Subject: Six-wheeled delivery robot for our pilot routes

Hello,

We are a parcel carrier. On campuses and in new housing districts our couriers spend most of their time walking the last few hundred metres. We want a self-driving, six-wheeled delivery robot for footways and cycle lanes, and expect to take 100 a year.

Each trip serves six customers. Each opens only their own compartment, with a code. We need at least 40 litres in all, 20 kg of parcels, and room in the largest compartment for a box of 220 x 180 x 200 mm. Parcels must stay dry in rain, also on a slope.

It drives at 6 km/h for three hours on a charge, climbs 10% slopes and 50 mm kerbs, and turns round on a path 1.5 m wide. The body may be 1150 mm long, 900 mm wide and 650 mm high. Drivers must see it behind a parked car, so something slim has to reach 900 mm or more; people will pull at it, and it must give way. We aim at 55 kg empty, because two people lift it into a van. Our depots charge 36 V lithium packs at 42 V, 5 A.

It will be treated roughly. Allow for 1000 N under one wheel at a kerb, 200 N from a hand leaning on a closed compartment, 200 N from someone trying to shove it open, and 50 N at the top of the slim marker. A closing compartment must not press a hand with more than 50 N.

If power fails or someone hits the stop, it must halt within 1 m and stay put on the slope. One person must then be able to push it away, and we must still get the parcels out with a flat battery. Battery connections and fuses should be reachable without taking the body off.

We are aiming at 10,000 euros for parts and assembly. Processes and suppliers are your choice.

Regards,
Fleet Operations

## Design

## What the route asks of each wheel

I budget 63 kg empty for the sums, above the 55 kg aim, so 83 kg loaded: about 810 N, or 135 N a wheel if spread evenly.

- **Turning on the spot.** The four end wheels scrub sideways. At a grip of 0.8 they resist with at most 4 x 108 N x 0.395 m = 171 N m. Shared evenly, six wheels at 0.356 m from the centre line need 80 N each, or 8.6 N m.
- **Slope.** 10% takes 81 N in all, far less than turning.
- **Kerb.** Lifting both front wheels over 50 mm takes 2 x 212 N. If the other four do all the pushing, that is 106 N or 11.5 N m each.
- **Speed.** 6 km/h on a 216 mm wheel is 147 rpm.

So turning sets the continuous torque, and the kerb sets the peak.

## Layout choices

| Question | Chosen | Rejected, and why |
|---|---|---|
| Steering | Skid steering | Front wheels steered by 30° on a 790 mm wheelbase turn at a radius of 790/tan 30° = 1.37 m, too wide for the path |
| Ground contact | Front and middle wheels share a bogie on each side; rear wheels fixed | With six rigid axles, a front wheel on a 50 mm kerb leaves the middle one hanging 25 mm up |
| Drive | Motor, gear and brake in each hub | One body motor a side needs a chain through the moving pivot and another to the rear wheel |
| Compartment covers | Sliding lids on two levels | A 295 mm hinged lid stands up to about 775 mm, and 200 N on its edge puts 59 N m on the hinge |
| Body | Two vacuum-formed skins on a welded frame | Injection tools a metre long are not paid back by 100 a year |

The axles are 395 mm apart and the track is 712 mm. The wheels sweep a circle of at most 1.28 m.

## Hub drives

Each hub holds a bought 100 mm frameless motor and a 17:1 planetary set, giving 10.8 N m rated and 18 N m peak against the 8.6 and 11.5 needed. The motor turns at about 2500 rpm at 6 km/h, where the controller holds it. It is wound for 3200 rpm at 36 V, or 7.7 km/h, so an almost empty pack at 30 V still gives 7.7 x 30/36 = 6.4 km/h before the drop under load; wound for 2700 rpm, it would fall below 6 once the voltage drops by 7%. The faster winding draws 7.6 A at rated torque, and the drivers hold its peak at 12.7 A, under the 15 A at which they cut out. Hence the peak of 10.8 x 12.7/7.6 = 18 N m; the model's drive data still say 21.4, which would take 15.1 A, and must be corrected. A spring-applied 1 N m brake on the rotor gives 17 N m at the wheel, and closes whenever its supply is broken.

The hub turns on a 6805 and a 6001 bearing, 65 mm apart. The 1000 N kerb load acts between them: 431 N on the first, 569 N on the second, against static ratings of over 2 kN. The axle is steel, since turning on the spot reverses its bending and its steps concentrate the stress.

Tyres are rubber on foam, so they cannot go flat.

## Bogies

Each arm is 12 mm aluminium plate. Its pivot is a cartridge bolted in from outside, with a hollow 30 mm shaft in two GE30 spherical plain bearings, 29 mm apart. A free arm balances only if its other wheel pushes up as hard as the kerb, so the pivot carries 2000 N. That acts 88 mm outside the outer bearing, which therefore sees 2000 x (88 + 29)/29 = 8.1 kN. On its PTFE lining, 40.7 mm across and 18 mm wide, this is 11 MPa, and such linings bear well over 50. Ball bearings of the same bore and outside, 6906, would see 7.6 kN on a static rating of about 4.5.

The arm swings 15° each way and meets rubber buffers at 12°. One side's weight on one wheel is 405 N x 0.1975 m = 80 N m. At full swing a lever on the shaft lands on the rim of an aluminium cup round the buffer, about 89 mm from the pivot, with 0.9 kN. A kerb's 1000 N in that position makes it 2.2 kN, for which lever and cup have yet to be worked out.

## Lids that slide past each other

Left lids run 5 mm below the right ones, so either lid of a row can open over or under its neighbour. Only one of the two bins can be open at a time, which suits one customer at a time.

A worm gearmotor drives a 48 mm pinion on a rack under each lid. 0.6 N m gives 25 N, and a current limit holds it to 33 N. The 251 mm of travel takes two seconds. A sprung 5 mm bolt rises behind the rack of a shut lid, and the motor backs the rack on to it, so a shove meets the bolt and not the worm.

## Keeping rain out of the bins

I do not rely on tight lids. Rain that passes them lands on the deck. A coaming stands 7 mm above the deck round each bin, and a rubber apron laps from it over the bin's rim. The frame's top rails are gutters that drain down the corner posts. A centre gutter under the pinions has an outlet at each end, so it drains uphill and down.

## A marker that folds

A 10 mm glass-fibre rod reaches about 1050 mm. Its boss turns against a cork ring pressed with 390 N, so the mast folds level forward or back at about 6 N at the tip.

Sideways the rod itself gives way. 50 N at the tip, 510 mm above the socket, bends it about 110 mm aside, at about 260 MPa of the roughly 700 it bears. A 14 mm aluminium tube would move only 23 mm, and an 8 mm rod would snap at little more than 70 N.

## Pieces and processes

| Pieces | Material | Process, and what it asks |
|---|---|---|
| Shell, tub | ASA, 3 and 4 mm | Vacuum formed; sides widen toward the open edge. Screw holes of 9 mm for M5 absorb forming error |
| Frame | Aluminium 6061 | Sawn 20 x 20 x 2 tube and bar, TIG welded; pivot pads bored after welding |
| Deck, floor, lids | Aluminium 5052 | Laser cut |
| Bogie arms | Aluminium 6061 | Laser blank; seats and grooves milled from the back, countersinks from the front |
| Hub shells and covers, pivot housings | Aluminium 6061 | Turned |
| Axles, pivot shafts | 42CrMo4 | Turned, journals ground |
| Bins | HDPE | Rotationally moulded, 1° draft |
| Aprons; tyres | EPDM; natural rubber | Moulded |
| Wheel discs | ASA | Injection moulded; 600 a year carry a small tool |
| Mast boss, drip chutes | PA12 | Powder printed, no tool |
| Pinions | Steel C45 | Hobbed |
| Mast rod | Glass fibre in epoxy | Pultruded stock, sawn |

The price aim decides the skins, the welded stock tube and the bought motor and gear kits.

## Power, stop and cables

The pack is 36 V, 14 Ah: 504 Wh, or 3.4 hours at a budget of 150 W. A resistor burns what the motors return above 44 V. The stop button takes the 36 V off the wheel drivers and breaks the brakes' supply. A 19 Wh reserve works the lids with a flat pack. With the key at tow, the stop button unlatched and a release button held, it also lifts the brakes so that the robot can be pushed.

One 7.6 mm cable per wheel leaves through the hollow axle. Those on the bogies run in a groove of the arm and enter by the pivot's 20 mm bore, where they only twist by 15°.

## Assembly and service

Weld and bore the frame. Slide in the floor with its electrics, then fit the tub, pivots and wheels. Screw in the bins, lower the deck with its lids, and lower the shell last. In service the aprons peel off and the bins, held by two screws each, lift out through the open lids, which exposes battery connections, fuses and boards.

## Check against the brief

| Target | Verdict |
|---|---|
| 1150 x 900 x 650 mm | Met: 1014 x 800 x 585 without the mast |
| Six compartments, 40 litres | Met: about 46 litres |
| Self-driving; a code opens only one's own lid | Not shown: sensors, keypad and a bolt for each lid are drawn, the software has yet to be written |
| Box 220 x 180 x 200 mm | Met: mouth 247 x 201, depth 224 |
| 20 kg payload | To be tested |
| 55 kg empty | **Missed:** about 63 kg estimated; six complete hub drives are the largest share. At least 8 kg must come out: there first, then from the rest; until then a ramp or tail lift takes it into the van, not two people |
| 6 km/h; 10% slope | Slope met: 81 N is 1.5 N m a wheel, of 10.8 rated. Speed met at 36 V, where the motors can do 7.7 km/h, but not shown at 30 V: 6.4 leaves 6% for the drop under load, to be worked out from the winding's resistance. A run on a low pack is still to be timed |
| Three hours | To be tested; 150 W is a budget |
| 50 mm kerb | To be tested; torque suffices, but wet grip may not: the four pushing wheels alone need 106/135 = 0.79. How far the front wheels' own pull lowers that must be calculated first |
| Turn within 1.5 m | Met: 1.28 m with the mast upright |
| Marker 900 mm, gives way | Height met, about 1050 mm. Rod and cap are black, though, and need a bright sleeve or flag for drivers to see them. It folds forward and back and, by calculation, bends about 110 mm aside at 50 N; still to be pulled from all sides |
| 50 N at its top | To be tested; the rod is at about 260 MPa. Pushed sideways, it flattens the springs behind the boss and tilts about 1° |
| 1000 N at a wheel | To be tested: by hand sums the bearings bear it, the pivot's with 8.1 kN or 11 MPa, the bogie's other wheel included; arms, pads, welds, stop levers and cups have yet to be loaded |
| 200 N leaning on a lid | To be tested: about 74 MPa in the largest, which sags on to the apron. That sum spreads the load over the full width; a hand at the free edge is still to be checked against the sheet's yield of about 190 |
| 200 N shove | To be tested: lock rated 500 N, but firmware must first back the rack on to its bolt |
| 50 N on a hand | To be tested: the current limit gives 33 N, but the moving lid's knock adds to it |
| Halt within 1 m, hold, push away | To be tested; the brakes' supply passes through up to five boards |
| Dry parcels; parcels out with flat battery | To be tested |
| 36 V pack, 42 V, 5 A charging | Ratings met; a blocking diode in the charge line keeps the pack slightly short of full |
| Access without removing the body | To be tested for reach |
| 10,000 euros | Not costed; formed skins, stock tube and bought kits serve it |

## Next steps

The model that follows has not been trimmed in weight yet. All four steps hold up its release.

1. Weigh all parts and trim them, the hub drives' first.
2. Pull the mast from all sides.
3. Time a run on a low pack.
4. Cost parts and assembly, and close the other corrections, sums and tests left open above.

design.py (build123d, millimetres) builds the pieces and their assembly, and ends with product, the parts list, where each made piece names the folder of its shop programs. Its other words: bodies: what moves as one, the first standing still; joins: how the copies of a body hold; joints: a tree, each at 0 in the pose drawn; stops: copies that meet at the end of a range; couples: gears, screws, belts and cables; rolls: how it runs on the floor; cables: drawn only; order: each copy with the way it comes from, and how far; show: about six seconds of the product at work; along: threaded on before the wire is fixed; bends: pressed aside as the other moves; carries: the load of its use; yearly: how many are made in a year; spec: the ratings, loads, sizes and flows of such a product; drives: what moves each axis; tools: tool points with their payload. Part 1 of 4:

FILE: design.py
"""Six-wheeled delivery robot: x to its right, y forward, z up, the origin on the floor under the middle axle."""

import functools
import math

from build123d import *


# ---------------------------------------------------------------- skin
ROOF, SKIRT, GROUND = 486, 190, 80
TUB_RIM, WALL, TUB_WALL, STRIP_HIGH = 330, 3, 4, 7
# z, half width at the shoulder, half width at the tail, nose y, half of the flat nose, shoulder y, tail y, bow of the tail, rear corner
SHELL_ROWS = (
    (ROOF, 283, 283, 458, 20, 240, -408, 1, 10),
    (485, 287, 287, 462, 25, 241, -419, 2, 11),
    (482, 291, 291, 466, 35, 243, -431, 3, 12),
    (476, 294, 294, 471, 55, 248, -444, 4, 14),
    (466, 296, 297, 477, 85, 257, -458, 5, 18),
    (452, 298, 301, 482, 115, 270, -472, 6, 25),
    (432, 300, 305, 485, 130, 288, -484, 8, 34),
    (412, 301, 308, 488, 130, 305, -491, 9, 41),
    (372, 303, 312, 494, 130, 331, -497, 10, 48),
    (332, 304, 314, 500, 130, 345, -499, 11, 51),
    (292, 305, 315, 506, 130, 351, -500, 11, 51),
    (252, 306, 316, 509, 130, 353, -501, 11, 51),
    (165, 308, 318, 512, 130, 353, -503, 11, 51),
)
TUB_ROWS = (  # at its rim it runs 6 mm inside the shell all round, for the weather strip
    (GROUND, 277, 277, 420, 100, 328, -445, 6, 14),
    (82, 281.5, 281.5, 435, 100, 330, -456, 10, 19),
    (87, 283.8, 283.8, 450, 100, 332, -467, 15, 25),
    (96, 284.3, 284.3, 463, 100, 333, -477, 19, 31),
    (110, 284.6, 284.6, 472, 100, 334, -483, 21, 34),
    (135, 285, 285, 477, 100, 336, -486, 19, 35),
    (190, 287, 288, 480, 100, 338, -487.5, 15, 36),
    (260, 290.5, 296, 485.5, 114, 342, -489, 12, 39),
    (TUB_RIM, 295, 305, 491.5, 130, 346, -490, 11, 42),
    (360, 297, 309, 494, 137, 348, -490.5, 11, 43),
)
SEAM = ((520, SKIRT), (340, 191), (180, 199), (0, 224), (-180, 256), (-330, 288), (-440, 311), (-510, 322))  # y, z of the shell's lower edge
RIM_WIDE, RIM_HIGH, RIM_ROUND, RIM_END = 22, 10, 4, 30
RIM_HALF, RIM_SHOULDER, RIM_NOSE, RIM_SIDE_R = 284, 235, 456, 190  # the rim's middle line: a three-centred arch
DOME_Y, DOME_D, DOME_HIGH, DOME_WALL = 384, 66, 90, 2.5
COLLAR_D, COLLAR_TOP_D, COLLAR_HIGH, COLLAR_FLOOR, COLLAR_PCD = 76, 70, 26, 9, 54
COLLAR = ((6, 0), (COLLAR_D / 2, 0, 0.5), (COLLAR_D / 2, 5), (COLLAR_TOP_D / 2, COLLAR_HIGH, 0.8), (DOME_D / 2 + 0.05, COLLAR_HIGH, 0.4), (DOME_D / 2 + 0.05, COLLAR_FLOOR), (6, COLLAR_FLOOR))
DOME_HOLE, LIDAR_PITCH, COLLAR_GROOVE = 40, 28, (67, 3, 1.5)  # middle, width and depth for an O-ring 65 x 2
MAST_Y, MAST_Z, MAST_LEAN = -362, 392, 5
MAST_BACK, MAST_FOLD = MAST_LEAN - 90, MAST_LEAN + 90  # it gives way both ways, until it lies level
BOSS_D, SOCKET_D, SOCKET_LONG, MAST_OUT, MAST_D = 84, 23, 152, 18, 10
MAST_ROOT, MAST_LONG = 10, 640
SEAT_D, SEAT_T, SEAT_Z, SEAT_PITCH, STOP_R, MAST_GASKET, MAST_DISC = 74, 6.5, 1.6, 44, 35, 2, 60
FRICTION_D, FRICTION_BORE, FRICTION_T, SEAT_PILOT = 60, 50, 1, 0.4  # a low pilot on the seat centres the cork ring
DISC_SPRING, SPRING_FITTED = (8.2, 20, 0.6, 1.3), 0.85  # bore, outside, thickness, free height; two in series press with 390 N, for 3.7 N m of friction
BLOCK_X, NOSE_BLOCK_Y, TAIL_BLOCK_Y = 190, 349, -450  # where the shell is screwed down
SKIN_SCREW_HOLE, SKIN_WASHER, ACCESS_HOLE = 9, 2, 18  # shell and tub may lie 2 mm off their M5 screws
CAMERA_X, CAMERA_Z, KEYPAD_Z, KEYPAD_PITCH = 60, 418, 362, 48  # the nose
# x, z and thread; the stop button sits on the right cheek, to be hit from beside the robot's path
CONTROLS = {"Stop button": (275, 400, 22), "Release button": (108, 400, 19), "Key switch": (-108, 412, 19), "Charge socket": (-108, 365, 16)}
SONAR_X, LAMP_X, LOW_Z, PLUG_D, PORT_D = (-215, -90, 90, 215), (-45, 45), 150, 19, 26

# ---------------------------------------------------------------- running gear
AXLE_PITCH, WHEEL_R, TYRE_WIDE, DISC_D = 395, 108, 72, 134
BADGE = (74, 28, 8)
ARM_FACE, ARM_T, ARM_END_R, ARM_HUB_R = 302, 12, 24, 34
PIVOT_Y, PIVOT_Z, BOGIE_SWING, BOGIE_TOUCH = AXLE_PITCH / 2, 137, 15, 12  # the buffers are met at 12 degrees, and give a fifth of their height until the lever lands on their cups
AXLE_PCD, PIVOT_PCD, SPIGOT, GROOVE = 34, 44, 20, (8, 10.5)
ARM_DRAIN, GROOVE_COVER = (5, -7), (28, 66, 1)  # diameter and z of the drain under each axle; the cover's width, its diameter round the pivot, and its thickness
HEAD_SEAT, FLANGE_SEAT, CABLE_ROOM = (10, -6.5), (56, -10), 26  # in the arm's back: diameter and floor
HOUSING_D, HOUSING_RIM, HOUSING_PCD = 54, 78, 67
PIVOT_HOLE, SPACER_HOLE, FOAM_SQUEEZE = 84, 47, 1 / 3  # in the tub, closed by foam rings
LEVER_T, LEVER_R, LEVER_HALF, PIVOT_AF = 12, 22, 94, 26
BUFFER, BUFFER_X, BUFFER_ARM = (25, 20, 6, 18), 215, 72  # diameter, height, stud
CUP_D, CUP_BORE, CUP_FLOOR = 37, 31, 2  # the hard stop round each buffer, with room for its bulge
BEARINGS = {6805: (25, 37, 7), 6803: (17, 26, 5), 6001: (12, 28, 8), "GE30": (30, 47, 22)}  # bore, outside, width: ISO 15, and ISO 12240 for the pivots' spherical plain bearing
JOURNAL = {number: (bore + (-0.01 if number in (6805, 6001) else 0.01)) / 2 for number, (bore, _, _) in BEARINGS.items()}  # radii; a wheel's standing rings slide, the others are pressed
SEAT = {number: (outside + (0.02 if number == 6803 else -0.02)) / 2 for number, (_, outside, _) in BEARINGS.items()}  # the rotor's, which runs warm, is bonded

# The hub drive, z outward from the arm's face
TYRE_MID, HUB_R, HUB_FLANGE_R, HUB_FACE, COVER_PCD, RING_PCD, BRAKE_PCD = 54, 66, 73, 81.5, 137, 100, 40
RATIO, CABLE_EXIT, CABLE_HOLE, BUSHING_BORE, AXLE_BORE, SPIGOT_NOTCH = 17, 27.5, 9, 8, 16, 12
MOTOR_CABLE, PHASE_CORE, SIGNAL_TWIST = 7.6, 2.2, 2.7  # 3 x 1.5 mm2 and two twists of 5 x 0.14 mm2; they fill 38 % of the bushing
JACKET_END, POTTING = 17, (7, 22.5)  # the axle's bore is potted over the jacket's end and between the cores
FLANGE_R, FLANGE_T, SEAL_R, SEAL_Z, SEAL_SEAT, COVER_BACK, COVER_R = 22, 7, 14, 8, 12.2, 20, 62
COVER_BEARING, ROTOR_BEARINGS, HUB_FLOOR, HUB_END = 13.5, (40, 45), 78, 86  # where the bearings start, and where the last one ends
FLOAT = 0.5  # the 6805 locates the wheel; the 6001 is free on the axle, so far from its shoulder
HUB_FLANGE, CARRIER_RIM, CARRIER_WEB, BELL_WEB, SUN_WEB = (24, 32), (27, 42), (33, 37.5), (47, 50.5), (50, 56)
ROTOR_RING, JOURNAL_END = (1.6, 1), 53  # radial wall and thickness of the spiral ring that holds the rotor's bearings against the brake's thrust
WINDOW, WINDOW_Y, HEAD_Y, TERMINALS = (24, 12, 4), 19, 20, (20, 4, 3.5)  # the encoder head's terminals stand in a window of the carrier's web, open to the soldering iron
# The shim is chosen for each hub, 0.1 to 0.7 in steps of 0.05, from the measured heights of brake and disc; the gap is then checked with a depth gauge through the bell.
SHIM, AIR_GAP, GAUGE_HOLE, GAUGE_PCD = (45, 55, 0.5), 0.2, 8, 56
BRAKE_D, BRAKE_DISC_T, BRAKE_SCREW_Z, RING_SEAL = 54, 2, 41.5, (4.5, 7, 1)
BRAKE_Z = (CARRIER_WEB[1] + SHIM[2], BELL_WEB[0] - BRAKE_DISC_T - AIR_GAP)
STATOR_AF, CARRIER_AF, BRAKE_AF, SUN_AF = 18, 13, 29.5, 22  # the flats that carry the torque
AXLE_FLATS, BRAKE_FLATS = ((STATOR_AF, CARRIER_WEB[0], ROTOR_BEARINGS[0]), (CARRIER_AF, 66, HUB_FLOOR - FLOAT)), (BRAKE_AF, ROTOR_BEARINGS[0], BELL_WEB[0])
BORE_R, SPIGOT_R = AXLE_BORE / 2, SPIGOT / 2 - 0.02
# Turned outlines: r, z and, where there is one, a chamfer
AXLE = ((0, 34.8), (BORE_R, 30), (BORE_R, -2.5, 1), (SPIGOT_R, -2.5, 0.5), (SPIGOT_R, 0), (FLANGE_R, 0, 0.5), (FLANGE_R, FLANGE_T, 0.5), (SEAL_R, FLANGE_T),
        (SEAL_R, COVER_BEARING, 0.5), (JOURNAL[6805], COVER_BEARING), (JOURNAL[6805], CARRIER_WEB[0], 0.5), (10.005, CARRIER_WEB[0]), (10.005, ROTOR_BEARINGS[0], 0.5),
        (JOURNAL[6803], ROTOR_BEARINGS[0]), (JOURNAL[6803], JOURNAL_END, 0.5), (7.49, JOURNAL_END), (7.49, HUB_FLOOR - FLOAT, 0.3),
        (JOURNAL[6001], HUB_FLOOR - FLOAT), (JOURNAL[6001], HUB_END, 0.5), (0, HUB_END))
CLIP_Z = COVER_BEARING + BEARINGS[6805][2]
AXLE_GROOVE, CLIP_GROOVE = (23.9, CLIP_Z, CLIP_Z + 1.3), (39, CLIP_Z, CLIP_Z + 1.6)  # DIN 471, 25 mm, and DIN 472, 37 mm
ROTOR_GROOVE = (16.2, SUN_WEB[0] - 0.1, SUN_WEB[0] + ROTOR_RING[1])  # DIN 471, 17 mm; its spare width lies under the bearing
AXLE_RING, COVER_RING = (2.4, 1.2), (3.4, 1.5)  # radial wall and thickness of spiral rings for those grooves: they have no lugs, and pass each other with 1.75 mm to spare; their two turns are drawn as one
HUB_CAP, HUB_RELIEF = (HUB_END + 1, HUB_END + 3.5), 24  # the shell is closed on the road side
HUB_SHELL = ((COVER_R, HUB_FLANGE[0], 0.8), (HUB_FLANGE_R, HUB_FLANGE[0], 0.5), (HUB_FLANGE_R, HUB_FLANGE[1], 0.5), (HUB_R, HUB_FLANGE[1]), (HUB_R, HUB_FACE, 0.8),
             (18, HUB_FACE), (18, HUB_END + 1.5, 0.5), (13.5, HUB_END + 1.5), (11.5, HUB_CAP[1]), (0, HUB_CAP[1]), (0, HUB_CAP[0]), (HUB_RELIEF / 2, HUB_CAP[0]),
             (HUB_RELIEF / 2, HUB_END), (SEAT[6001], HUB_END), (SEAT[6001], HUB_FLOOR, 0.5), (59.03, HUB_FLOOR), (59.03, HUB_FLOOR - 4, 0.8), (COVER_R, HUB_FLOOR - 4))
HUB_COVER = ((18.5, SEAL_Z, 0.5), (23, SEAL_Z, 0.5), (23, COVER_BACK), (HUB_FLANGE_R, COVER_BACK, 1), (HUB_FLANGE_R, HUB_FLANGE[0], 0.3), (COVER_R - 0.04, HUB_FLANGE[0]),
             (COVER_R - 0.04, 29, 0.5), (58.5, 29), (58.5, HUB_FLANGE[0]), (SEAT[6805], HUB_FLANGE[0], 0.5), (SEAT[6805], COVER_BEARING), (17, COVER_BEARING),
             (17, SEAL_SEAT), (18.5, SEAL_SEAT))
COVER_GROOVE = (121.6, 25.5, 27.5)  # O-ring 121 x 1.5
STATOR_CARRIER = ((29, CARRIER_RIM[0]), (34, CARRIER_RIM[0], 0.3), (34, CARRIER_RIM[0] + 2), (31.975, CARRIER_RIM[0] + 2), (31.975, CARRIER_RIM[1], 0.5), (SHIM[1] / 2 + 0.2, CARRIER_RIM[1], 0.5),
                  (SHIM[1] / 2 + 0.2, CARRIER_WEB[1]), (8.5, CARRIER_WEB[1]), (8.5, CARRIER_WEB[0]), (29, CARRIER_WEB[0]))
ROTOR_BELL = ((SEAT[6803], ROTOR_BEARINGS[0], 0.4), (15.5, ROTOR_BEARINGS[0], 0.4), (15.5, BELL_WEB[0]), (53.48, BELL_WEB[0], 0.4), (53.48, BELL_WEB[0] + 2), (56, BELL_WEB[0] + 2),
              (56, BELL_WEB[1], 0.3), (15.5, BELL_WEB[1]), (15.5, SUN_WEB[1], 0.3), (10.5, SUN_WEB[1]), (10.5, SUN_WEB[0]), (SEAT[6803], SUN_WEB[0]))
SPACER_LONG, SPOT_FACE = 29, (45, 1)
AXLE_SPACER = ((BORE_R, -SPACER_LONG - 4, 1), (SPIGOT_R, -SPACER_LONG - 4, 0.5), (SPIGOT_R, -SPACER_LONG), (FLANGE_R, -SPACER_LONG, 0.5), (FLANGE_R, 0, 0.5),
               (SPIGOT / 2, 0, 0.5), (SPIGOT / 2, -3.5), (BORE_R, -3.5))

# The bogie's pivot, a cartridge that is bolted in from outside; z outward from the arm's face
PIVOT_SHOULDER, PIVOT_GAP, PIVOT_TIP, PIVOT_THREAD, PIVOT_RELIEF = -23, 7, -106, (25, 1.5), (22.7, -95, -92)
PIVOT_BORE, PIVOT_SEAL, FLOATING_SEAT = 20, (35, 42, 4), BEARINGS["GE30"][1] / 2 + 0.01  # the outer bearing locates the shaft, the inner one floats in the housing
PIVOT_INSET = 2  # at each end, the bearings' outer rings are this much shorter than the inner ones
PIVOT_BEARINGS = (PIVOT_SHOULDER - BEARINGS["GE30"][2], PIVOT_SHOULDER - 2 * BEARINGS["GE30"][2] - PIVOT_GAP)
LEVER_Z = PIVOT_BEARINGS[1] - PIVOT_GAP - LEVER_T
PIVOT_FLATS, PIVOT_FLANGE, HOUSING_FLANGE, HOUSING_END = LEVER_Z + LEVER_T + 0.5, (FLANGE_SEAT[1] - 6, FLANGE_SEAT[1]), (-27, -17), -74
HOUSING_GROOVE = (49.5, PIVOT_BEARINGS[0] + PIVOT_INSET - 1.85, PIVOT_BEARINGS[0] + PIVOT_INSET)  # DIN 472, 47 mm
PIVOT_SHAFT = ((PIVOT_BORE / 2, PIVOT_TIP, 0.8), (PIVOT_THREAD[0] / 2, PIVOT_TIP, 1), (PIVOT_THREAD[0] / 2, PIVOT_RELIEF[2]), (JOURNAL["GE30"], PIVOT_RELIEF[2], 0.8),
               (JOURNAL["GE30"], PIVOT_SHOULDER), (PIVOT_SEAL[0] / 2, PIVOT_SHOULDER, 0.8), (PIVOT_SEAL[0] / 2, PIVOT_FLANGE[0]),
               *[(FLANGE_SEAT[0] / 2 - 0.03, z, 0.5) for z in PIVOT_FLANGE], (PIVOT_BORE / 2, PIVOT_FLANGE[1], 7))
PIVOT_HOUSING = ((FLOATING_SEAT, HOUSING_END, 0.6), (HOUSING_D / 2 - 0.02, HOUSING_END, 1), (HOUSING_D / 2 - 0.02, HOUSING_FLANGE[0]), *[(HOUSING_RIM / 2, z, 0.5) for z in HOUSING_FLANGE],
                 (PIVOT_SEAL[1] / 2, HOUSING_FLANGE[1], 0.5), (PIVOT_SEAL[1] / 2, PIVOT_SHOULDER - PIVOT_INSET), (SEAT["GE30"], PIVOT_SHOULDER - PIVOT_INSET), (SEAT["GE30"], HOUSING_GROOVE[2] - 0.5),
                 (FLOATING_SEAT, HOUSING_GROOVE[1] + 0.5))
PIVOT_SPACER = ((15.1, 0, 0.3), (17.5, 0, 0.3), (17.5, PIVOT_GAP, 0.3), (15.1, PIVOT_GAP, 0.3))

# ---------------------------------------------------------------- frame
TUBE, TUBE_WALL, BEAM = 20, 2, (4, 30)
RAIL_X, FRONT_Y, REAR_Y, MID_Y, BLOCK_FRONT, BLOCK_TOP = 264, 322, -425, -60, -365, 134
BASE_Z, MID_Z, TOP_Z = GROUND + TUB_WALL + TUBE / 2, 210, 450
SPAN, FRAME_MID = 2 * RAIL_X - TUBE, (FRONT_Y + REAR_Y) / 2
FLOOR_TUBE_Y = (-355, MID_Y, PIVOT_Y - BUFFER_ARM, PIVOT_Y + BUFFER_ARM)
FLOOR_SCREW_X, TUB_SCREW_X, END_SCREW_X, BEARER_X, BIN_PITCH, VENT = 115, 160, (-228, -60, 60, 228), 138, 60, 3
RIVET_SEAT, RIVET_THREAD = {5: (7, 9), 6: (9, 11)}, {5: (-4.5, -11), 6: (-5, -13)}  # by thread: hole and countersink of a rivet nut; where its thread lies
RIVET_HEAD = dict(RIVET_SEAT.values())
# Rain: the top rails are gutters that drain down the corner posts; a third gutter, under the pinions' chutes, drains by a hose at each end
SIDE_GUTTER, GUTTER, GUTTER_Z, GUTTER_Y = (30, TUBE, 2), (50, 25, 2), 315, (REAR_Y - TUBE / 2, 358)
DOWNPIPE, NOZZLE, HOSE, HOSE_Y = 12, (1.5, 30), (16, 25), (-400, 348)  # bore of the drains; wall and length of a nozzle; a hose's diameter and grip
DRAIN, DRAIN_Y = 8, (-378, -207, 38, 197, 295)
PAD, PAD_STOCK, LUG, LUG_HOLE = (90, 9), 1, (50, 30, 4), 13

# ---------------------------------------------------------------- lids and bins
ROWS = {"small": (143, 280), "medium": (-78, 113), "large": (-400, -108)}  # rear and front edge of each opening
OPENING, OPENING_R, LID_LONG, LID_T, TRAVEL, LID_C_OPEN = 267, 4, 295, 2, 251, 182
LOWER_LID, UPPER_LID, LID_GRIP, LID_OVERHANG = 473, 478, 5, 17  # an upper lid reaches over its rack into the back of the next rail
WIPER, LIP, LIP_SHORT = 6, (6, 2.5), 7  # rain leaves a lid round the ends of its lip, outside the bin
DECK_Z, DECK_T, DECK_HALF, RAIL_END, LID_END = 460, 3, 260, 268, TRAVEL / 2 + LID_LONG / 2
SIDE_RAIL, SIDE_LONG = 8, 60
DECK_TOP, RAIL_TOP, FRONT_RAIL, REAR_RAIL, SLOT = DECK_Z + DECK_T, 482.5, 9, 13, (5.5, 2.6)
RAIL_SCREWS, SIDE_SCREWS, RAIL_THREAD = (-240, -145, -50, 50, 145, 240), (-20, 20), 6.5
MODULE, TEETH, FACE, RACK_LONG, RACK_TOOTHED, RACK_FOOT, DOWEL, DOWEL_X, DOWEL_DEEP, BACKLASH = 1, 48, 6, 302, 292, 464, 2.5, 110, 5.5, 0.12
PINION_R, PINION_BORE, PINION_HUB = MODULE * TEETH / 2, (6.03, 2.53), (16, 6)  # on the gearmotor's 6 mm D shaft
PINION_Z, PINION_OUT, UPPER_RACK_Y, LOWER_RACK_Y = RACK_FOOT + MODULE - PINION_R, 9, 13, 4
PINION_X = 6  # off the middle, toward its lid's own side
SHAFT_HOLE, MOTOR_HOLES, BRACKET, BRACKET_HOLES = 8, [(x, y) for x in (-9, 9) for y in (9, -24)], (40, 2, 42, 43), [(-11, -33), (11, -33)]
MOTOR_END = (-81, -14.5)  # y and z of the gearmotor's plug
# A sprung bolt rises through the deck behind the rack's end, which it can do only when the lid is shut; a switch reports it, and a solenoid draws it
BOLT_D, BOLT_HOLE, BOLT_STROKE, BOLT_PLAY = 5, 5.3, 5, 1  # the motor backs the rack on to the shot bolt, which frees the worm, and takes it off again before the bolt is drawn
BOLT_X = (RACK_LONG - TRAVEL + BOLT_D) / 2 + BOLT_PLAY
LOCK, LOCK_HOLES, LOCK_THREAD, PLUNGER = (34, 12, 44), [(10, 0), (22, 0)], 8, (8, -10, -26)  # the plunger's diameter and ends
LOCK_GASKET, LOCK_TOP = 1, -0.8  # the gasket's free thickness, and the lock's face under the deck
# A chute closes round each pinion under its slot, and ends below the gutter's rim: half width and y of its side, from the pinion's axis
CHUTE = ((PINION_R + 3.5, DECK_Z - PINION_Z), (PINION_R + 3.5, -15), (7, -43), (7, GUTTER_Z + GUTTER[1] - 5 - PINION_Z))
CHUTE_THICK, CHUTE_WALL, CHUTE_EAR, CHUTE_HOLES = 12, 1.2, (10, 3), [(-33.5, PINION_OUT + FACE / 2), (26, 0)]
BIN_WIDE, BIN_FLOOR, BIN_TOP, BIN_WALL, BIN_R, BIN_DRAFT = 216, MID_Z + 1.5 * TUBE, DECK_Z + 7, 3, 15, 1  # depth
# A coaming is welded into each opening of the deck, and stands 7 mm above it. A rubber apron grips it, and laps over the bin's rim and 3 mm down its inside
BIN_GAP, COAMING, APRON_FOOT, APRON_TOP = 3, (2, 10), 4, 11.5
APRON = ((6.5, APRON_FOOT), (6.3, APRON_TOP), (-6.3, APRON_TOP), (-7.3, APRON_FOOT), (-6, APRON_FOOT), (-5, COAMING[1]), (1.6, COAMING[1]), (1.9, 7), (3, 7), (3.2, COAMING[1]),
         (4.8, COAMING[1]), (5, APRON_FOOT))  # outward from the bin's wall, and up from the deck's underside

# ---------------------------------------------------------------- electrics
FLOOR_Z, FLOOR_T, FLOOR_HALF, FLOOR_Y = BASE_Z + TUBE / 2, 3, 237, (BLOCK_FRONT, 302)
FLOOR_TOP, STANDOFF = FLOOR_Z + FLOOR_T, 10
BATTERY, BATTERY_Y, STRAP, STRAP_HOLES = (200, 145, 76), -245, (120, 2, 98, 60, 22), [(x, y) for x in (-40, 40) for y in (-89, 89)]
BATTERY_PAD, PAD_ROOM = 3, 2  # the foam on the pack, and what the strap leaves of it
UNITS = {  # centre on the floor plate, holes
    "Computer": ((0, 254), [(x, y) for x in (-69, 69) for y in (-35, 35)]),
    "Converter": ((-55, 85), [(-42, 0), (42, 0)]),
    "Fuse box": ((-60, -25), [(x, y) for x in (-28, 28) for y in (-59, 59)]),
    "Contactor": ((80, 5), [(0, -32), (0, 32)]),
    "Main fuse": ((80, -80), [(0, -39), (0, 39)]),
    "Reserve": ((-195, -55), [(0, -43), (0, 43)]),
    "Brake chopper": ((195, -55), [(0, -43), (0, 43)]),
    "Charge guard": ((-15, -120), [(-29, 0), (29, 0)]),
}
BOARD, BOARD_R, BOARD_HOLES = (100, 64, 1.6), 3, [(x, y) for x in (-46, 46) for y in (-28, 28)]
DRIVER_X, DRIVER_Y, SAFETY_AT, LID_BOARD_AT = 195, (55, -160, -300), (55, 85), (0, 165)
DRIVER_PORTS = {"power": (-44, 0), "motor": (-6, 22), "signals": (-6, 28.5), "bus in": (45, 9), "bus out": (45, -9)}
LID_PORTS = {**{f"{name} {k}": (26 * (k % 3 - 1) + x, 27 if k < 3 else -27) for k in range(6) for name, x in (("motor", -6.5), ("lock", 6.5))}, "bus in": (45, 0), "bus out": (-45, 0)}
SAFETY_PORTS = {"supply": (-44, 0), "right bus": (45, 0), "left bus": (-33, 27), "keypad": (-14, 27), "computer": (2, 27), "stop": (16, 27), "coil": (35, -27), "release": (14, -27),
                **{f"lamp {k}": (26 + 9 * k, 27) for k in range(2)}, **{f"sonar {k}": (12 * k - 34, -27) for k in range(4)}}
NOSE_BRACKET = (160, 3, 4, 452, 390)  # width, sheet, bend radius, y of its front face, z of its lower edge
ON_BRACKET = {"Antenna": (-55, 350), "Inertial unit": (55, 350), "Radio": (0, 425), "Shell socket": (0, 380)}
SENSOR_PITCH = {"Camera": 22, "Radar": 44, "Antenna": 24, "Inertial unit": 24, "Radio": 56, "Shell socket": 48}
CONNECTOR = (60, 24, 20, 25)  # length, width, and the heights of socket and plug
PITCH, CLINCH_HOLE, LEAD_IN = {3: 0.5, 4: 0.7, 5: 0.8, 6: 1, 8: 1.25}, {3: 4.2, 4: 5.4, 5: 6.4}, 0.5


# ================================================================ features
def broken(profile):
    """The corners of a turned outline, with their chamfers cut."""
    out = []
    for before, (r, z, *chamfer), after in zip((profile[-1], *profile), profile, (*profile[1:], profile[0])):
        for other in (before, after) if chamfer else ():
            share = chamfer[0] / math.dist((r, z), other[:2])
            out.append((r + (other[0] - r) * share, z + (other[1] - z) * share))
        out += [] if chamfer else [(r, z)]
    return out


def half_section(profile):
    return Face(Wire.make_polygon([(r, 0, z) for r, z in broken(profile)]))


def circle_of(pcd, count, start=0):
    return [(pcd / 2 * math.cos(a), pcd / 2 * math.sin(a)) for a in (math.radians(start + 360 * k / count) for k in range(count))]


def pair(pitch):
    return [(-pitch / 2, 0), (pitch / 2, 0)]


def four(along, across):
    return [(x * along / 2, y * across / 2) for x in (-1, 1) for y in (-1, 1)]


def rod(d, z0, z1, places=((0, 0),), on=Plane.XY, mode=Mode.ADD):
    with Locations(*[on.location * Pos(x, y, (z0 + z1) / 2) for x, y in places]):
        Cylinder(d / 2, abs(z1 - z0), mode=mode)


def holes(d, z0, z1, places=((0, 0),), on=Plane.XY):
    rod(d, z0, z1, places, on, Mode.SUBTRACT)


def blind_threads(d, mouth, depth, places=((0, 0),), on=Plane.XY):
    """Tapped holes from z = mouth, drilled three pitches deeper than the thread; a negative depth goes down."""
    holes(d, mouth, mouth + depth, places, on)
    holes(d - PITCH[d], mouth, mouth + depth + math.copysign(3 * PITCH[d], depth), places, on)


def sunk(d):
    """The mouth of the countersink for an ISO 10642 screw."""
    return round(2.24 * d + 0.1, 2)


def countersinks(across, face, way, places):
    """They open toward way (1 up, -1 down)."""
    with Locations(*[Pos(x, y, face) * Rot(90 + 90 * way, 0, 0) for x, y in places]):
        Cone(across / 2, 0, across / 2, align=(Align.CENTER, Align.CENTER, Align.MIN), mode=Mode.SUBTRACT)


def lead_ins(d, face, way, places=((0, 0),)):
    """The chamfer of a seat's mouth, opening toward way (1 up, -1 down)."""
    with Locations(*[Pos(x, y, face) * Rot(90 + 90 * way, 0, 0) for x, y in places]):
        Cone(d / 2 + LEAD_IN, d / 2, LEAD_IN, align=(Align.CENTER, Align.CENTER, Align.MIN), mode=Mode.SUBTRACT)


def groove(root, z0, z1, out):
    revolve(half_section(((root / 2, z0), (out / 2, z0), (out / 2, z1), (root / 2, z1))), Axis.Z, mode=Mode.SUBTRACT)


def slab(x, y, z0, z1, places=((0, 0),), mode=Mode.ADD):
    with Locations(*[(u, v, (z0 + z1) / 2) for u, v in places]):
        Box(x, y, abs(z1 - z0), mode=mode)


def flats(across, z0, z1):
    slab(30, 10, z0, z1, [(0, s * (across / 2 + 5)) for s in (-1, 1)], Mode.SUBTRACT)


def double_d(d, across, z=0):
    with BuildSketch(Plane.XY.offset(z)) as s:
        Circle(d / 2)
        Rectangle(2 * d, across, mode=Mode.INTERSECT)
    return s.sketch


def hexagon(across):
    with BuildSketch() as s:
        RegularPolygon(across / 2, 6, major_radius=False)
    return s.sketch


def sheet_section(middle, thick, radius, on):
    """The section of a bent sheet, from the corners of its middle line."""
    with BuildLine() as line:
        FilletPolyline(*middle, radius=radius + thick / 2)
    sides = [line.wire().offset_2d(thick / 2, side=side, closed=False) for side in (Side.LEFT, Side.RIGHT)]
    ends = [Edge.make_line(*(side.vertices().sort_by_distance(p)[0] for side in sides)) for p in (middle[0], middle[-1])]
    return on * Face(Wire([*sides[0].edges(), *sides[1].edges(), *ends]))


def hollow_section(wide=TUBE, high=TUBE, wall=TUBE_WALL):
    with BuildSketch(Plane.YZ) as s:
        Rectangle(wide, high)
        Rectangle(wide - 2 * wall, high - 2 * wall, mode=Mode.SUBTRACT)
    return s.sketch


# ================================================================ the sculpted bodies
def plan(z, front, rear, nose, flat, shoulder, tail, bow, r):
    """The body's outline at one height: flat nose, round cheeks, straight flanks, rear corners and bowed tail."""
    k, back, inner = 0.55, tail + bow, rear - r
    lean, rise, run = (rear - front) / (shoulder - back - r), 2 * bow / inner, nose - shoulder
    edges = [Edge.make_line((-flat, nose, z), (flat, nose, z)), Edge.make_bezier((inner, back, z), (0, tail - bow, z), (-inner, back, z))]
    for s in (1, -1):
        at = lambda x, y: (s * x, y, z)
        edges += [Edge.make_bezier(at(flat, nose), at(flat + k * (front - flat), nose), at(front - lean * k * run, shoulder + k * run), at(front, shoulder)),
                  Edge.make_line(at(front, shoulder), at(rear, back + r)),
                  Edge.make_bezier(at(rear, back + r), at(rear + lean * k * r, back + (1 - k) * r), at(inner + k * r, back + k * r * rise), at(inner, back))]
    return Wire(edges)


def even(rows, count=36):
    """Rows at even steps, on curves that pass through the given ones and never overshoot them."""
    steps = [math.hypot(b[0] - a[0], b[6] - a[6]) for a, b in zip(rows, rows[1:])]
    rates = [[(v - u) / h for u, v in zip(a, b)] for a, b, h in zip(rows, rows[1:], steps)]
    slopes = [rates[0], *([2 * p * q / (p + q) if p * q > 0 else 0 for p, q in zip(a, b)] for a, b in zip(rates, rates[1:])), rates[-1]]
    out = []
    for i in range(count):
        s, k = i * sum(steps) / (count - 1), 0
        while k < len(steps) - 1 and s > steps[k]:
            s, k = s - steps[k], k + 1
        t, h = s / steps[k], steps[k]
        out.append([(1 + 2 * t) * (1 - t) ** 2 * a + t * (1 - t) ** 2 * h * p + t * t * (3 - 2 * t) * b + t * t * (t - 1) * h * q
                    for a, b, p, q in zip(rows[k], rows[k + 1], slopes[k], slopes[k + 1])])
    return out


def lining(rows, wall):
    """The rows of the face that lies one wall inside: at each height, the room left by a ball rolled along the outside."""
    fine, way, out = even(rows, 1500), math.copysign(1, rows[-1][0] - rows[0][0]), []
    c, s = math.cos(math.pi / 6), math.sin(math.pi / 6)
    cheek = lambda r: r[4] * c + r[5] * s + math.hypot((r[1] - r[4]) * c, (r[3] - r[5]) * s)
    for z in [r[0] + way * wall for r in even(rows, 50)[:-1]]:
        near = [(r, math.sqrt(max(wall ** 2 - (r[0] - z) ** 2, 0))) for r in fine if abs(r[0] - z) < wall + 1e-6]
        least = lambda size: min(size(r) - d for r, d in near)
        front, rear, nose, tail = least(lambda r: r[1]), least(lambda r: r[2]), least(lambda r: r[3]), -least(lambda r: -r[6])
        flat, shoulder = min(near, key=lambda n: cheek(n[0]) - n[1])[0][4:6]
        shoulder += 3.5 * (least(cheek) - cheek((z, front, rear, nose, flat, shoulder)))
        bow = -least(lambda r: -r[6] - r[7]) - tail
        corner = least(lambda r: (r[2] - r[6] - r[7]) / 2 ** 0.5 - r[8] * (2 ** 0.5 - 1))
        out.append((z, front, rear, nose, flat, shoulder, tail, bow, ((rear - tail - bow) / 2 ** 0.5 - corner) / (2 ** 0.5 - 1)))
    return out


@functools.cache
def skin(rows, wall=0):
    return Solid.make_loft([plan(*r) for r in (lining(rows, wall) if wall else even(rows))])


def on_skin(rows, start, way):
    """The plane that touches the body where a ray from inside leaves it: z outward, y upward."""
    point, normal = max(skin(rows).find_intersection_points(Axis(start, way)), key=lambda hit: hit[0].dot(Vector(way)))
    return Plane(point, x_dir=Vector(0, 0, 1).cross(normal), z_dir=normal)


def on_nose(rows, x, z):
    return on_skin(rows, (x, 0, z), (0, 1, 0))


MAST = on_skin(SHELL_ROWS, (0, MAST_Y, MAST_Z), (-1, 0, 0))
PORTS = [on_nose(SHELL_ROWS, x, CAMERA_Z) for x in (-CAMERA_X, CAMERA_X)]
KEYPAD = on_nose(SHELL_ROWS, 0, KEYPAD_Z)
PANEL = {name: on_nose(SHELL_ROWS, x, z) for name, (x, z, _) in CONTROLS.items()}
SONARS, LAMPS = ([on_nose(TUB_ROWS, x, LOW_Z) for x in xs] for xs in (SONAR_X, LAMP_X))
DOME_SEAT = Plane.XY.offset(ROOF).shift_origin((0, DOME_Y, ROOF))
TUB_FLOOR = Plane((0, 0, GROUND), x_dir=(-1, 0, 0), z_dir=(0, 0, -1))
SIDES = (-1, 1)
BLOCK_SPOTS = [(s * BLOCK_X, y) for y in (NOSE_BLOCK_Y, TAIL_BLOCK_Y) for s in SIDES]
TUB_SCREWS = [(s * TUB_SCREW_X, y) for y in FLOOR_TUBE_Y for s in SIDES]
ON_FLANK = lambda s, x, y, z: Plane((s * x, y, z), x_dir=(0, s, 0), z_dir=(s, 0, 0))
# Holes through the skin: the plane outside, diameter, places on it, depth
SHELL_HOLES = [(DOME_SEAT, DOME_HOLE, [(0, 0)], 7), (DOME_SEAT, 4.5, circle_of(COLLAR_PCD, 3, 90), 7), (MAST, 10, [(0, 0)], 8), (MAST, 5.5, pair(SEAT_PITCH), 8),
               (KEYPAD, 12, [(0, 0)], 8), (KEYPAD, 3.4, four(KEYPAD_PITCH, KEYPAD_PITCH), 8), *[(p, PORT_D + 0.1, [(0, 0)], 8) for p in PORTS],
               *[(PANEL[name], thread + 0.3, [(0, 0)], 8) for name, (_, _, thread) in CONTROLS.items()]]
TUB_HOLES = [*[(ON_FLANK(s, 285, PIVOT_Y, PIVOT_Z), PIVOT_HOLE, [(0, 0)], 8) for s in SIDES], *[(ON_FLANK(s, 285, -AXLE_PITCH, WHEEL_R), SPACER_HOLE, [(0, 0)], 14) for s in SIDES],
             (TUB_FLOOR, SKIN_SCREW_HOLE, TUB_SCREWS, 7), (TUB_FLOOR, ACCESS_HOLE, BLOCK_SPOTS, 20), (TUB_FLOOR, DRAIN, [(0, y) for y in DRAIN_Y], 7),
             (TUB_FLOOR, DOWNPIPE, [(s * RAIL_X, y) for s in SIDES for y in (FRONT_Y, REAR_Y)], 7), (TUB_FLOOR, HOSE[0] + 2, [(0, y) for y in HOSE_Y], 7),
             *[(p, PLUG_D + 0.2, [(0, 0)], 8) for p in SONARS + LAMPS]]
SHELL_AT, TUB_AT = Pos(0, 0, SKIRT), Pos(0, 0, TUB_RIM)


# ================================================================ skin
def make_shell():
    here = SHELL_AT.inverse()
    with BuildPart() as p:
        add(here * skin(SHELL_ROWS))
        add(here * skin(SHELL_ROWS, WALL), mode=Mode.SUBTRACT)
        with BuildSketch(Plane.YZ.shift_origin((0, 0, -SKIRT))):
            with BuildLine():
                Spline(*SEAM)
                Polyline(SEAM[-1], (SEAM[-1][0], 0), (SEAM[0][0], 0), SEAM[0])
            make_face()
        extrude(amount=400, both=True, mode=Mode.SUBTRACT)
        with BuildSketch(Plane.XY.offset(ROOF - SKIRT)):
            for rear, front in ROWS.values():
                with Locations((0, (rear + front) / 2)):
                    RectangleRounded(2 * OPENING, front - rear, OPENING_R)
        extrude(amount=2 * WALL, both=True, mode=Mode.SUBTRACT)
        for plane, d, places, depth in SHELL_HOLES:
            holes(d, 3, -depth, places, Plane(here * plane.location))
    return p.part


def make_tub():
    here = TUB_AT.inverse()
    with BuildPart() as p:
        add(here * skin(TUB_ROWS))
        add(here * skin(TUB_ROWS, TUB_WALL), mode=Mode.SUBTRACT)
        split(bisect_by=Plane.XY, keep=Keep.BOTTOM)
        for plane, d, places, depth in TUB_HOLES:
            holes(d, 3, -depth, places, Plane(here * plane.location))
    return p.part


def rim_outline():
    a, b, r = RIM_HALF, RIM_NOSE - RIM_SHOULDER, RIM_SIDE_R
    big = (a * a + b * b - 2 * a * r) / (2 * (b - r))
    turn = math.atan2(big - b, a - r)
    with BuildSketch() as s:
        for grow, mode in ((RIM_WIDE / 2, Mode.ADD), (-RIM_WIDE / 2, Mode.SUBTRACT)):
            x, y = a - r + (r + grow) * math.cos(turn), (r + grow) * math.sin(turn)
            with BuildLine():
                RadiusArc((a + grow, 0), (x, y), -(r + grow))
                RadiusArc((x, y), (-x, y), -(big + grow))
                RadiusArc((-x, y), (-a - grow, 0), -(r + grow))
                Polyline((-a - grow, 0), (-a - grow, RIM_END - RIM_SHOULDER), (a + grow, RIM_END - RIM_SHOULDER), (a + grow, 0))
            make_face(mode=mode)
        fillet(s.vertices().group_by(Axis.Y)[0], RIM_ROUND + 2)
    return s.sketch


def make_rim():
    with BuildPart() as p:
        extrude(rim_outline(), RIM_HIGH, dir=(0, 0, 1))
        fillet(p.edges().group_by(Axis.Z)[-1], RIM_ROUND)
    return p.part


DOME_FLAT = 12.5  # the flat inside the crown is the drill's
DOME_CENTRE, DOME_INNER = DOME_HIGH - DOME_D / 2, DOME_D / 2 - DOME_WALL
DOME_CROWN = DOME_CENTRE + math.sqrt(DOME_INNER ** 2 - DOME_FLAT ** 2)


def make_dome():
    r, centre, inner, flat, crown = DOME_D / 2, DOME_CENTRE, DOME_INNER, DOME_FLAT, DOME_CROWN
    with BuildPart() as p:
        with BuildSketch(Plane.XZ):
            with BuildLine():
                Polyline((inner, centre), (inner, 0), (r - LEAD_IN, 0), (r, LEAD_IN), (r, centre))
                RadiusArc((r, centre), (0, DOME_HIGH), -r)
                Polyline((0, DOME_HIGH), (0, crown), (flat, crown))
                RadiusArc((flat, crown), (inner, centre), inner)
            make_face()
        revolve(axis=Axis.Z)
    return p.part


def make_dome_collar():
    with BuildPart() as p:
        revolve(half_section(COLLAR), Axis.Z)
        holes(4, 0, COLLAR_FLOOR, circle_of(COLLAR_PCD, 3, 90))
        holes(3.4, 0, COLLAR_FLOOR, pair(LIDAR_PITCH))
        groove(COLLAR_GROOVE[0] - COLLAR_GROOVE[1], 0, COLLAR_GROOVE[2], COLLAR_GROOVE[0] + COLLAR_GROOVE[1])
    return p.part


def make_nose_block():
    high = ROOF - WALL - (TOP_Z - TUBE / 2)
    with BuildPart() as p:
        revolve(half_section(((3, 0, 0.4), (10, 0, 0.5), (10, high - 11), (18, high - 3), (18, high), (0, high), (0, 11), (3, 11))), Axis.Z)
    return p.part


def tail_block(side):
    with BuildPart() as p:
        slab(40, 24, 0, 40, [(0, -1)])
        add(Pos(-BLOCK_X, -TAIL_BLOCK_Y, TUBE / 2 - TOP_Z) * skin(SHELL_ROWS, WALL), mode=Mode.INTERSECT)
        holes(6, 0, 11)
        if side < 0:
            mirror(about=Plane.YZ, mode=Mode.REPLACE)
    return p.part


def make_left_tail_block():
    return tail_block(-1)


def make_right_tail_block():
    return tail_block(1)


# ================================================================ mast: z out of the flank, y along the rod
BOSS_SEAT = SEAT_Z + SEAT_T + FRICTION_T
STOP_ARC, STOP_WIDE, STOP_DEEP, BACKING_T, DOUBLER = 40, 2 * STOP_R - FRICTION_D, 4.5, 2, (130, 110, 5)
STOP_SWEEP = STOP_ARC + MAST_FOLD - MAST_BACK
STOP_START = -90 - STOP_SWEEP / 2
PILOT_R, SEAT_TOP = FRICTION_BORE / 2 - 0.1, SEAT_T + SEAT_PILOT
MAST_SEAT = ((4.1, 0, 0.4), (SEAT_D / 2, 0, 0.4), (SEAT_D / 2, SEAT_T, 0.4), (PILOT_R, SEAT_T), (PILOT_R, SEAT_TOP), (4.1, SEAT_TOP, 0.4))


def stop_arc(start=STOP_START, angle=STOP_SWEEP, wide=STOP_WIDE):
    """The rebate in the seat's rim, or the lug inside the boss's skirt that runs in it."""
    with BuildSketch() as s:
        SlotArc(Edge.make_circle(STOP_R, start_angle=start, end_angle=start + angle), wide)
    return s.sketch


def make_mast_boss():
    with BuildPart() as p:
        with BuildSketch(Plane.XZ):
            with BuildLine():
                Polyline((0, MAST_OUT + 1), (0, 2.5), (BOSS_D / 2, 2.5), (BOSS_D / 2, 10))
                Bezier((BOSS_D / 2, 10), (BOSS_D / 2, MAST_OUT - 1), (BOSS_D / 3, MAST_OUT + 1), (0, MAST_OUT + 1))
            make_face()
        revolve(axis=Axis.Z)
        with BuildSketch(Plane.XY.offset(MAST_OUT)):
            with BuildLine():
                RadiusArc((0, -SOCKET_D / 2 - 4), (SOCKET_D / 2, -4), -SOCKET_D / 2)
                Polyline((SOCKET_D / 2, -4), (SOCKET_D / 2 - 0.5, SOCKET_LONG - 16), (MAST_D / 2 + 1, SOCKET_LONG), (0, SOCKET_LONG), (0, -SOCKET_D / 2 - 4))
            make_face()
        revolve(axis=Axis((0, 0, MAST_OUT), (0, 1, 0)))
        holes(SEAT_D + 1, 0, BOSS_SEAT)
        holes(9, BOSS_SEAT, BOSS_SEAT + 14)
        extrude(Pos(0, 0, BOSS_SEAT) * stop_arc(STOP_START - MAST_BACK + MAST_LEAN, STOP_ARC, STOP_WIDE - 0.6), FRICTION_T + STOP_DEEP - 0.5, dir=(0, 0, -1))
        holes(MAST_D + 0.3, -MAST_ROOT, -SOCKET_LONG, [(0, MAST_OUT)], Plane.XZ)
    return p.part


def make_mast_rod():
    with BuildPart() as p:
        rod(MAST_D, 0, MAST_LONG)
    return p.part


def make_mast_cap():
    with BuildPart() as p:
        rod(MAST_D + 4, -12, 12)
        fillet(p.edges().group_by(Axis.Z)[-1], MAST_D / 2)
        holes(MAST_D + 0.3, -12, 0)
    return p.part


def make_mast_seat():
    with BuildPart() as p:
        revolve(half_section(MAST_SEAT), Axis.Z)
        holes(5, 0, SEAT_TOP, pair(SEAT_PITCH))
        extrude(Pos(0, 0, SEAT_T) * stop_arc(), STOP_DEEP, dir=(0, 0, -1), mode=Mode.SUBTRACT)
    return p.part


def mast_disc(thick):
    with BuildPart() as p:
        rod(MAST_DISC, 0, thick)
        holes(8.6, 0, thick)
        holes(5.5, 0, thick, pair(SEAT_PITCH))
    return p.part


def make_mast_gasket():
    return mast_disc(MAST_GASKET)


def make_mast_backing():
    return mast_disc(BACKING_T)


def make_mast_doubler():
    """Bonded into the flank, to spread the mast's leverage."""
    with BuildPart() as p:
        with BuildSketch(Plane.XY.offset(-WALL - DOUBLER[2])):
            RectangleRounded(*DOUBLER[:2], 30)
        extrude(amount=2 * DOUBLER[2])
        add(MAST.location.inverse() * skin(SHELL_ROWS, WALL), mode=Mode.INTERSECT)
        holes(10, 0, -2 * DOUBLER[2])
        holes(5.5, 0, -2 * DOUBLER[2], pair(SEAT_PITCH))
    return p.part


def make_friction_washer():
    with BuildPart() as p:
        rod(FRICTION_D, 0, FRICTION_T)
        holes(FRICTION_BORE, 0, FRICTION_T)
    return p.part


# ================================================================ frame: tubes lie along x
LENGTHS = {
    "Base rail": FRONT_Y - TUBE / 2 - BLOCK_FRONT,
    **dict.fromkeys(("Side tube", "Side gutter"), FRONT_Y - REAR_Y - TUBE),
    "Front post": TOP_Z - BASE_Z + TUBE,
    "Rear post": TOP_Z + TUBE / 2 - BLOCK_TOP,
    "Lower post": MID_Z - BASE_Z - TUBE,
    "Upper post": TOP_Z - MID_Z - TUBE,
    "Gutter post": GUTTER_Z - MID_Z - TUBE / 2,
    "Bearer": FRONT_Y - REAR_Y + TUBE,
    "Gutter": GUTTER_Y[1] - GUTTER_Y[0],
    **dict.fromkeys(("Cross tube", "End tube", "Floor tube", "Strip beam"), SPAN),
}
BIN_Y = {row: (rear + 16, front - 14) for row, (rear, front) in ROWS.items()}
BIN_SCREWS = [sum(ends) / 2 + x for ends in BIN_Y.values() for x, _ in pair(BIN_PITCH)]
# Holes in one wall: diameter, top (1) or bottom (-1), places along the tube. Tubes that welding closes get a vent.
DRILLED = {
    **dict.fromkeys(("Base rail", "Side tube", "Lower post", "Upper post", "Gutter post", "Cross tube"), [(VENT, -1, [0])]),
    **{post: [(DOWNPIPE, 1, [LENGTHS[post] / 2 - SIDE_GUTTER[1] + SIDE_GUTTER[2] + DOWNPIPE / 2])] for post in ("Front post", "Rear post")},
    "End tube": [(RIVET_SEAT[5][0], 1, END_SCREW_X)],
    "Floor tube": [(RIVET_SEAT[5][0], 1, (-FLOOR_SCREW_X, FLOOR_SCREW_X)), (RIVET_SEAT[6][0], 1, (-BUFFER_X, BUFFER_X)), (RIVET_SEAT[5][0], -1, (-TUB_SCREW_X, TUB_SCREW_X))],
    "Bearer": [(RIVET_SEAT[5][0], 1, [y - FRAME_MID for y in BIN_SCREWS])],
}


def frame_tube(name):
    with BuildPart() as p:
        extrude(hollow_section(), LENGTHS[name] / 2, both=True)
        for d, wall, along in DRILLED[name]:
            holes(d, 0, wall * TUBE, [(x, 0) for x in along])
            if d in RIVET_HEAD:
                countersinks(RIVET_HEAD[d], wall * TUBE / 2, wall, [(x, 0) for x in along])
    return p.part


def make_base_rail():
    return frame_tube("Base rail")

def make_side_tube():
    return frame_tube("Side tube")


def make_front_post():
    return frame_tube("Front post")


def make_rear_post():
    return frame_tube("Rear post")


def make_lower_post():
    return frame_tube("Lower post")


def make_upper_post():
    return frame_tube("Upper post")


def make_gutter_post():
    return frame_tube("Gutter post")


def make_cross_tube():
    return frame_tube("Cross tube")


def make_end_tube():
    return frame_tube("End tube")


def make_floor_tube():
    return frame_tube("Floor tube")


def make_bearer():
    return frame_tube("Bearer")


def make_strip_beam():
    with BuildPart() as p:
        Box(LENGTHS["Strip beam"], *BEAM)
    return p.part


def make_pivot_pad():
    with BuildPart() as p:
        slab(PAD[0], LENGTHS["Lower post"], 0, PAD[1], [(0, (BASE_Z + MID_Z) / 2 - PIVOT_Z)])
        holes(HOUSING_D, 0, PAD[1])
        lead_ins(HOUSING_D, PAD[1], 1)
        holes(5, 0, PAD[1], circle_of(HOUSING_PCD, 4, 45))
    return p.part


def axle_block_outline(side):
    rear, front, low, high = REAR_Y - TUBE / 2 + AXLE_PITCH, BLOCK_FRONT + AXLE_PITCH, BASE_Z - TUBE / 2 - WHEEL_R, BLOCK_TOP - WHEEL_R
    return [(side * x, y) for x, y in ((rear, high), (rear, low + 10), (rear + 18, low), (front, low), (front, high))]


def axle_block(side):
    """z points out of the frame."""
    seat = TUBE - SPOT_FACE[1]
    with BuildPart() as p:
        with BuildSketch():
            Polygon(*axle_block_outline(1), align=None)
        extrude(amount=TUBE, dir=(0, 0, 1))
        holes(SPOT_FACE[0], seat, TUBE)
        holes(SPIGOT, 0, TUBE)
        lead_ins(SPIGOT, seat, 1)
        holes(5.5, 0, TUBE, circle_of(AXLE_PCD, 4, 45))
        holes(DRAIN, -WHEEL_R, WHEEL_R, [(REAR_Y + AXLE_PITCH, TUBE / 2)], Plane.XZ)  # the rear post drains through it
        if side < 0:
            mirror(about=Plane.YZ, mode=Mode.REPLACE)
    return p.part


def make_left_axle_block():
    return axle_block(-1)


def make_right_axle_block():
    return axle_block(1)


def make_lug():
    with BuildPart() as p:
        slab(LUG[0], LUG[1], -LUG[2], 0, [(LUG_HOLE - LUG[0] / 2, 0)])
        holes(SKIN_SCREW_HOLE, -LUG[2], 0)
    return p.part


# ================================================================ bogies: z outward from the arm's face
ARM_ENDS = [(s * PIVOT_Y, WHEEL_R - PIVOT_Z) for s in SIDES]
ARM_BOLTS = [(x + u, y + v) for x, y in ARM_ENDS for u, v in circle_of(AXLE_PCD, 4, 45)]
GROOVE_ENDS = [(0, s * (MOTOR_CABLE / 2 + 0.2)) for s in SIDES]  # the two cables enter the pivot one above the other
UNDER_AXLES, ARM_DRAINS = Plane.XZ.offset(PIVOT_Z - WHEEL_R), [(x, ARM_DRAIN[1]) for x, _ in ARM_ENDS]


def arm_outline():
    x, y = ARM_ENDS[1]
    slope, taper = math.atan2(y, x), math.asin((ARM_HUB_R - ARM_END_R) / math.hypot(x, y))
    up, down = slope + math.pi / 2 - taper, slope - math.pi / 2 + taper
    at = lambda cx, cy, r, a: (cx + r * math.cos(a), cy + r * math.sin(a))
    with BuildSketch() as s:
        with BuildLine() as line:
            Line(at(0, 0, ARM_HUB_R, up), at(x, y, ARM_END_R, up))
            RadiusArc(at(x, y, ARM_END_R, up), at(x, y, ARM_END_R, down), ARM_END_R)
            Line(at(x, y, ARM_END_R, down), (0, ARM_HUB_R / math.sin(down)))
            mirror(line.edges(), Plane.YZ)
            RadiusArc(at(0, 0, ARM_HUB_R, math.pi - up), at(0, 0, ARM_HUB_R, up), ARM_HUB_R)
        make_face()
        fillet(s.vertices().filter_by_position(Axis.X, -1, 1), 150)
    return s.sketch


def make_bogie_arm():
    with BuildPart() as p:
        extrude(arm_outline(), ARM_T, dir=(0, 0, -1))
        holes(SPIGOT, -ARM_T, 0, ARM_ENDS)
        lead_ins(SPIGOT, 0, 1, ARM_ENDS)
        holes(5.5, -ARM_T, 0, ARM_BOLTS)
        holes(HEAD_SEAT[0], -ARM_T, HEAD_SEAT[1], ARM_BOLTS)
        holes(FLANGE_SEAT[0], -ARM_T, FLANGE_SEAT[1])
        holes(6.6, -ARM_T, 0, circle_of(PIVOT_PCD, 4, 45))
        countersinks(sunk(6), 0, 1, circle_of(PIVOT_PCD, 4, 45))
        with BuildSketch(Plane.XY.offset(-ARM_T)):  # the way of the motor cables
            for end, (_, y) in zip(ARM_ENDS, GROOVE_ENDS):
                SlotCenterPoint((end[0] / 2, (end[1] + y) / 2), end, GROOVE[0])
            Circle(CABLE_ROOM / 2)
        extrude(amount=GROOVE[1], mode=Mode.SUBTRACT)
        holes(ARM_DRAIN[0], 0, ARM_END_R + 1, ARM_DRAINS, UNDER_AXLES)
    return p.part


def make_groove_cover():
    """It closes both grooves, and hugs the pivot shaft's flange."""
    wide, middle, thick = GROOVE_COVER
    with BuildPart() as p:
        with BuildSketch():
            for x, y in ARM_ENDS:
                SlotCenterPoint((x / 2, y / 2), (x, y), wide)
            Circle(middle / 2)
            Circle(FLANGE_SEAT[0] / 2 - 0.7, mode=Mode.SUBTRACT)
        extrude(amount=thick)
    return p.part


def make_pivot_shaft():
    with BuildPart() as p:
        revolve(half_section(PIVOT_SHAFT), Axis.Z)
        groove(*PIVOT_RELIEF, 2 * PIVOT_AF)
        with BuildSketch(Plane.XY.offset(PIVOT_RELIEF[2])):
            Circle(PIVOT_AF)
            add(hexagon(PIVOT_AF), mode=Mode.SUBTRACT)
        extrude(amount=PIVOT_FLATS - PIVOT_RELIEF[2], mode=Mode.SUBTRACT)
        holes(6, *PIVOT_FLANGE, circle_of(PIVOT_PCD, 4, 45))
    return p.part


def make_pivot_housing():
    with BuildPart() as p:
        revolve(half_section(PIVOT_HOUSING), Axis.Z)
        groove(PIVOT_SEAL[1], *HOUSING_GROOVE[1:], HOUSING_GROOVE[0])
        holes(5.5, *HOUSING_FLANGE, circle_of(HOUSING_PCD, 4, 45))
    return p.part


def make_pivot_spacer():
    with BuildPart() as p:
        revolve(half_section(PIVOT_SPACER), Axis.Z)
    return p.part


LEVER_AF, LEVER_DROP = PIVOT_AF + 0.06, PIVOT_Z - FLOOR_TOP - CUP_FLOOR - BUFFER[1]


def cup_rim(r):
    """The height of the lever's edge over the floor at full swing, r beyond the buffer's axis."""
    a = math.radians(BOGIE_SWING - BOGIE_TOUCH)
    return PIVOT_Z - FLOOR_TOP - LEVER_DROP / math.cos(a) - (BUFFER_ARM + r) * math.tan(a)


STOP_CUP = ((3.3, 0), (CUP_D / 2, 0, 0.5), *[(d / 2, cup_rim(d / 2), 0.3) for d in (CUP_D, CUP_BORE)], (CUP_BORE / 2, CUP_FLOOR), (3.3, CUP_FLOOR))


def make_stop_cup():
    with BuildPart() as p:
        revolve(half_section(STOP_CUP), Axis.Z)
    return p.part


def lever_outline():
    """Its two lower edges come down flat on the buffers."""
    a = math.radians(BOGIE_TOUCH)
    low = -LEVER_DROP / math.cos(a)
    tip = low + LEVER_HALF * math.tan(a)
    with BuildSketch() as s:
        Polygon((0, low), (LEVER_HALF, tip), (LEVER_HALF, LEVER_R + 1), (-LEVER_HALF, LEVER_R + 1), (-LEVER_HALF, tip), align=None)
        Circle(LEVER_R)
        fillet(s.vertices().filter_by_position(Axis.X, -LEVER_R, LEVER_R).filter_by_position(Axis.Y, -LEVER_R / 2, -1), 8)
        fillet([v for v in s.vertices() if abs(v.X) > LEVER_HALF - 1], 3)
    return s.sketch


def make_stop_lever():
    with BuildPart() as p:
        extrude(lever_outline(), LEVER_T, dir=(0, 0, 1))
        extrude(hexagon(LEVER_AF), LEVER_T, mode=Mode.SUBTRACT)
    return p.part


def make_axle_spacer():
    with BuildPart() as p:
        revolve(half_section(AXLE_SPACER), Axis.Z)
        holes(5.5, -SPACER_LONG, 0, circle_of(AXLE_PCD, 4, 45))
    return p.part


# ================================================================ wheels: z outward from the arm's face
def make_axle():
    with BuildPart() as p:
        revolve(half_section(AXLE), Axis.Z)
        groove(*AXLE_GROOVE, 26)
        groove(*ROTOR_GROOVE, 18)
        for sizes in AXLE_FLATS:
            flats(*sizes)
        holes(5, 0, FLANGE_T, circle_of(AXLE_PCD, 4, 45))
        holes(CABLE_HOLE, 0, -13, [(0, CABLE_EXIT)], Plane.XZ)
        slab(SPIGOT_NOTCH, SPIGOT, AXLE[2][1], 0, [(0, SPIGOT / 2)], Mode.SUBTRACT)  # room for the lead's bend
    return p.part


def make_hub_shell():
    with BuildPart() as p:
        revolve(half_section(HUB_SHELL), Axis.Z)
        holes(4, *HUB_FLANGE, circle_of(COVER_PCD, 6))
        holes(4.5, HUB_FLOOR, HUB_FACE, circle_of(RING_PCD, 6))
    return p.part
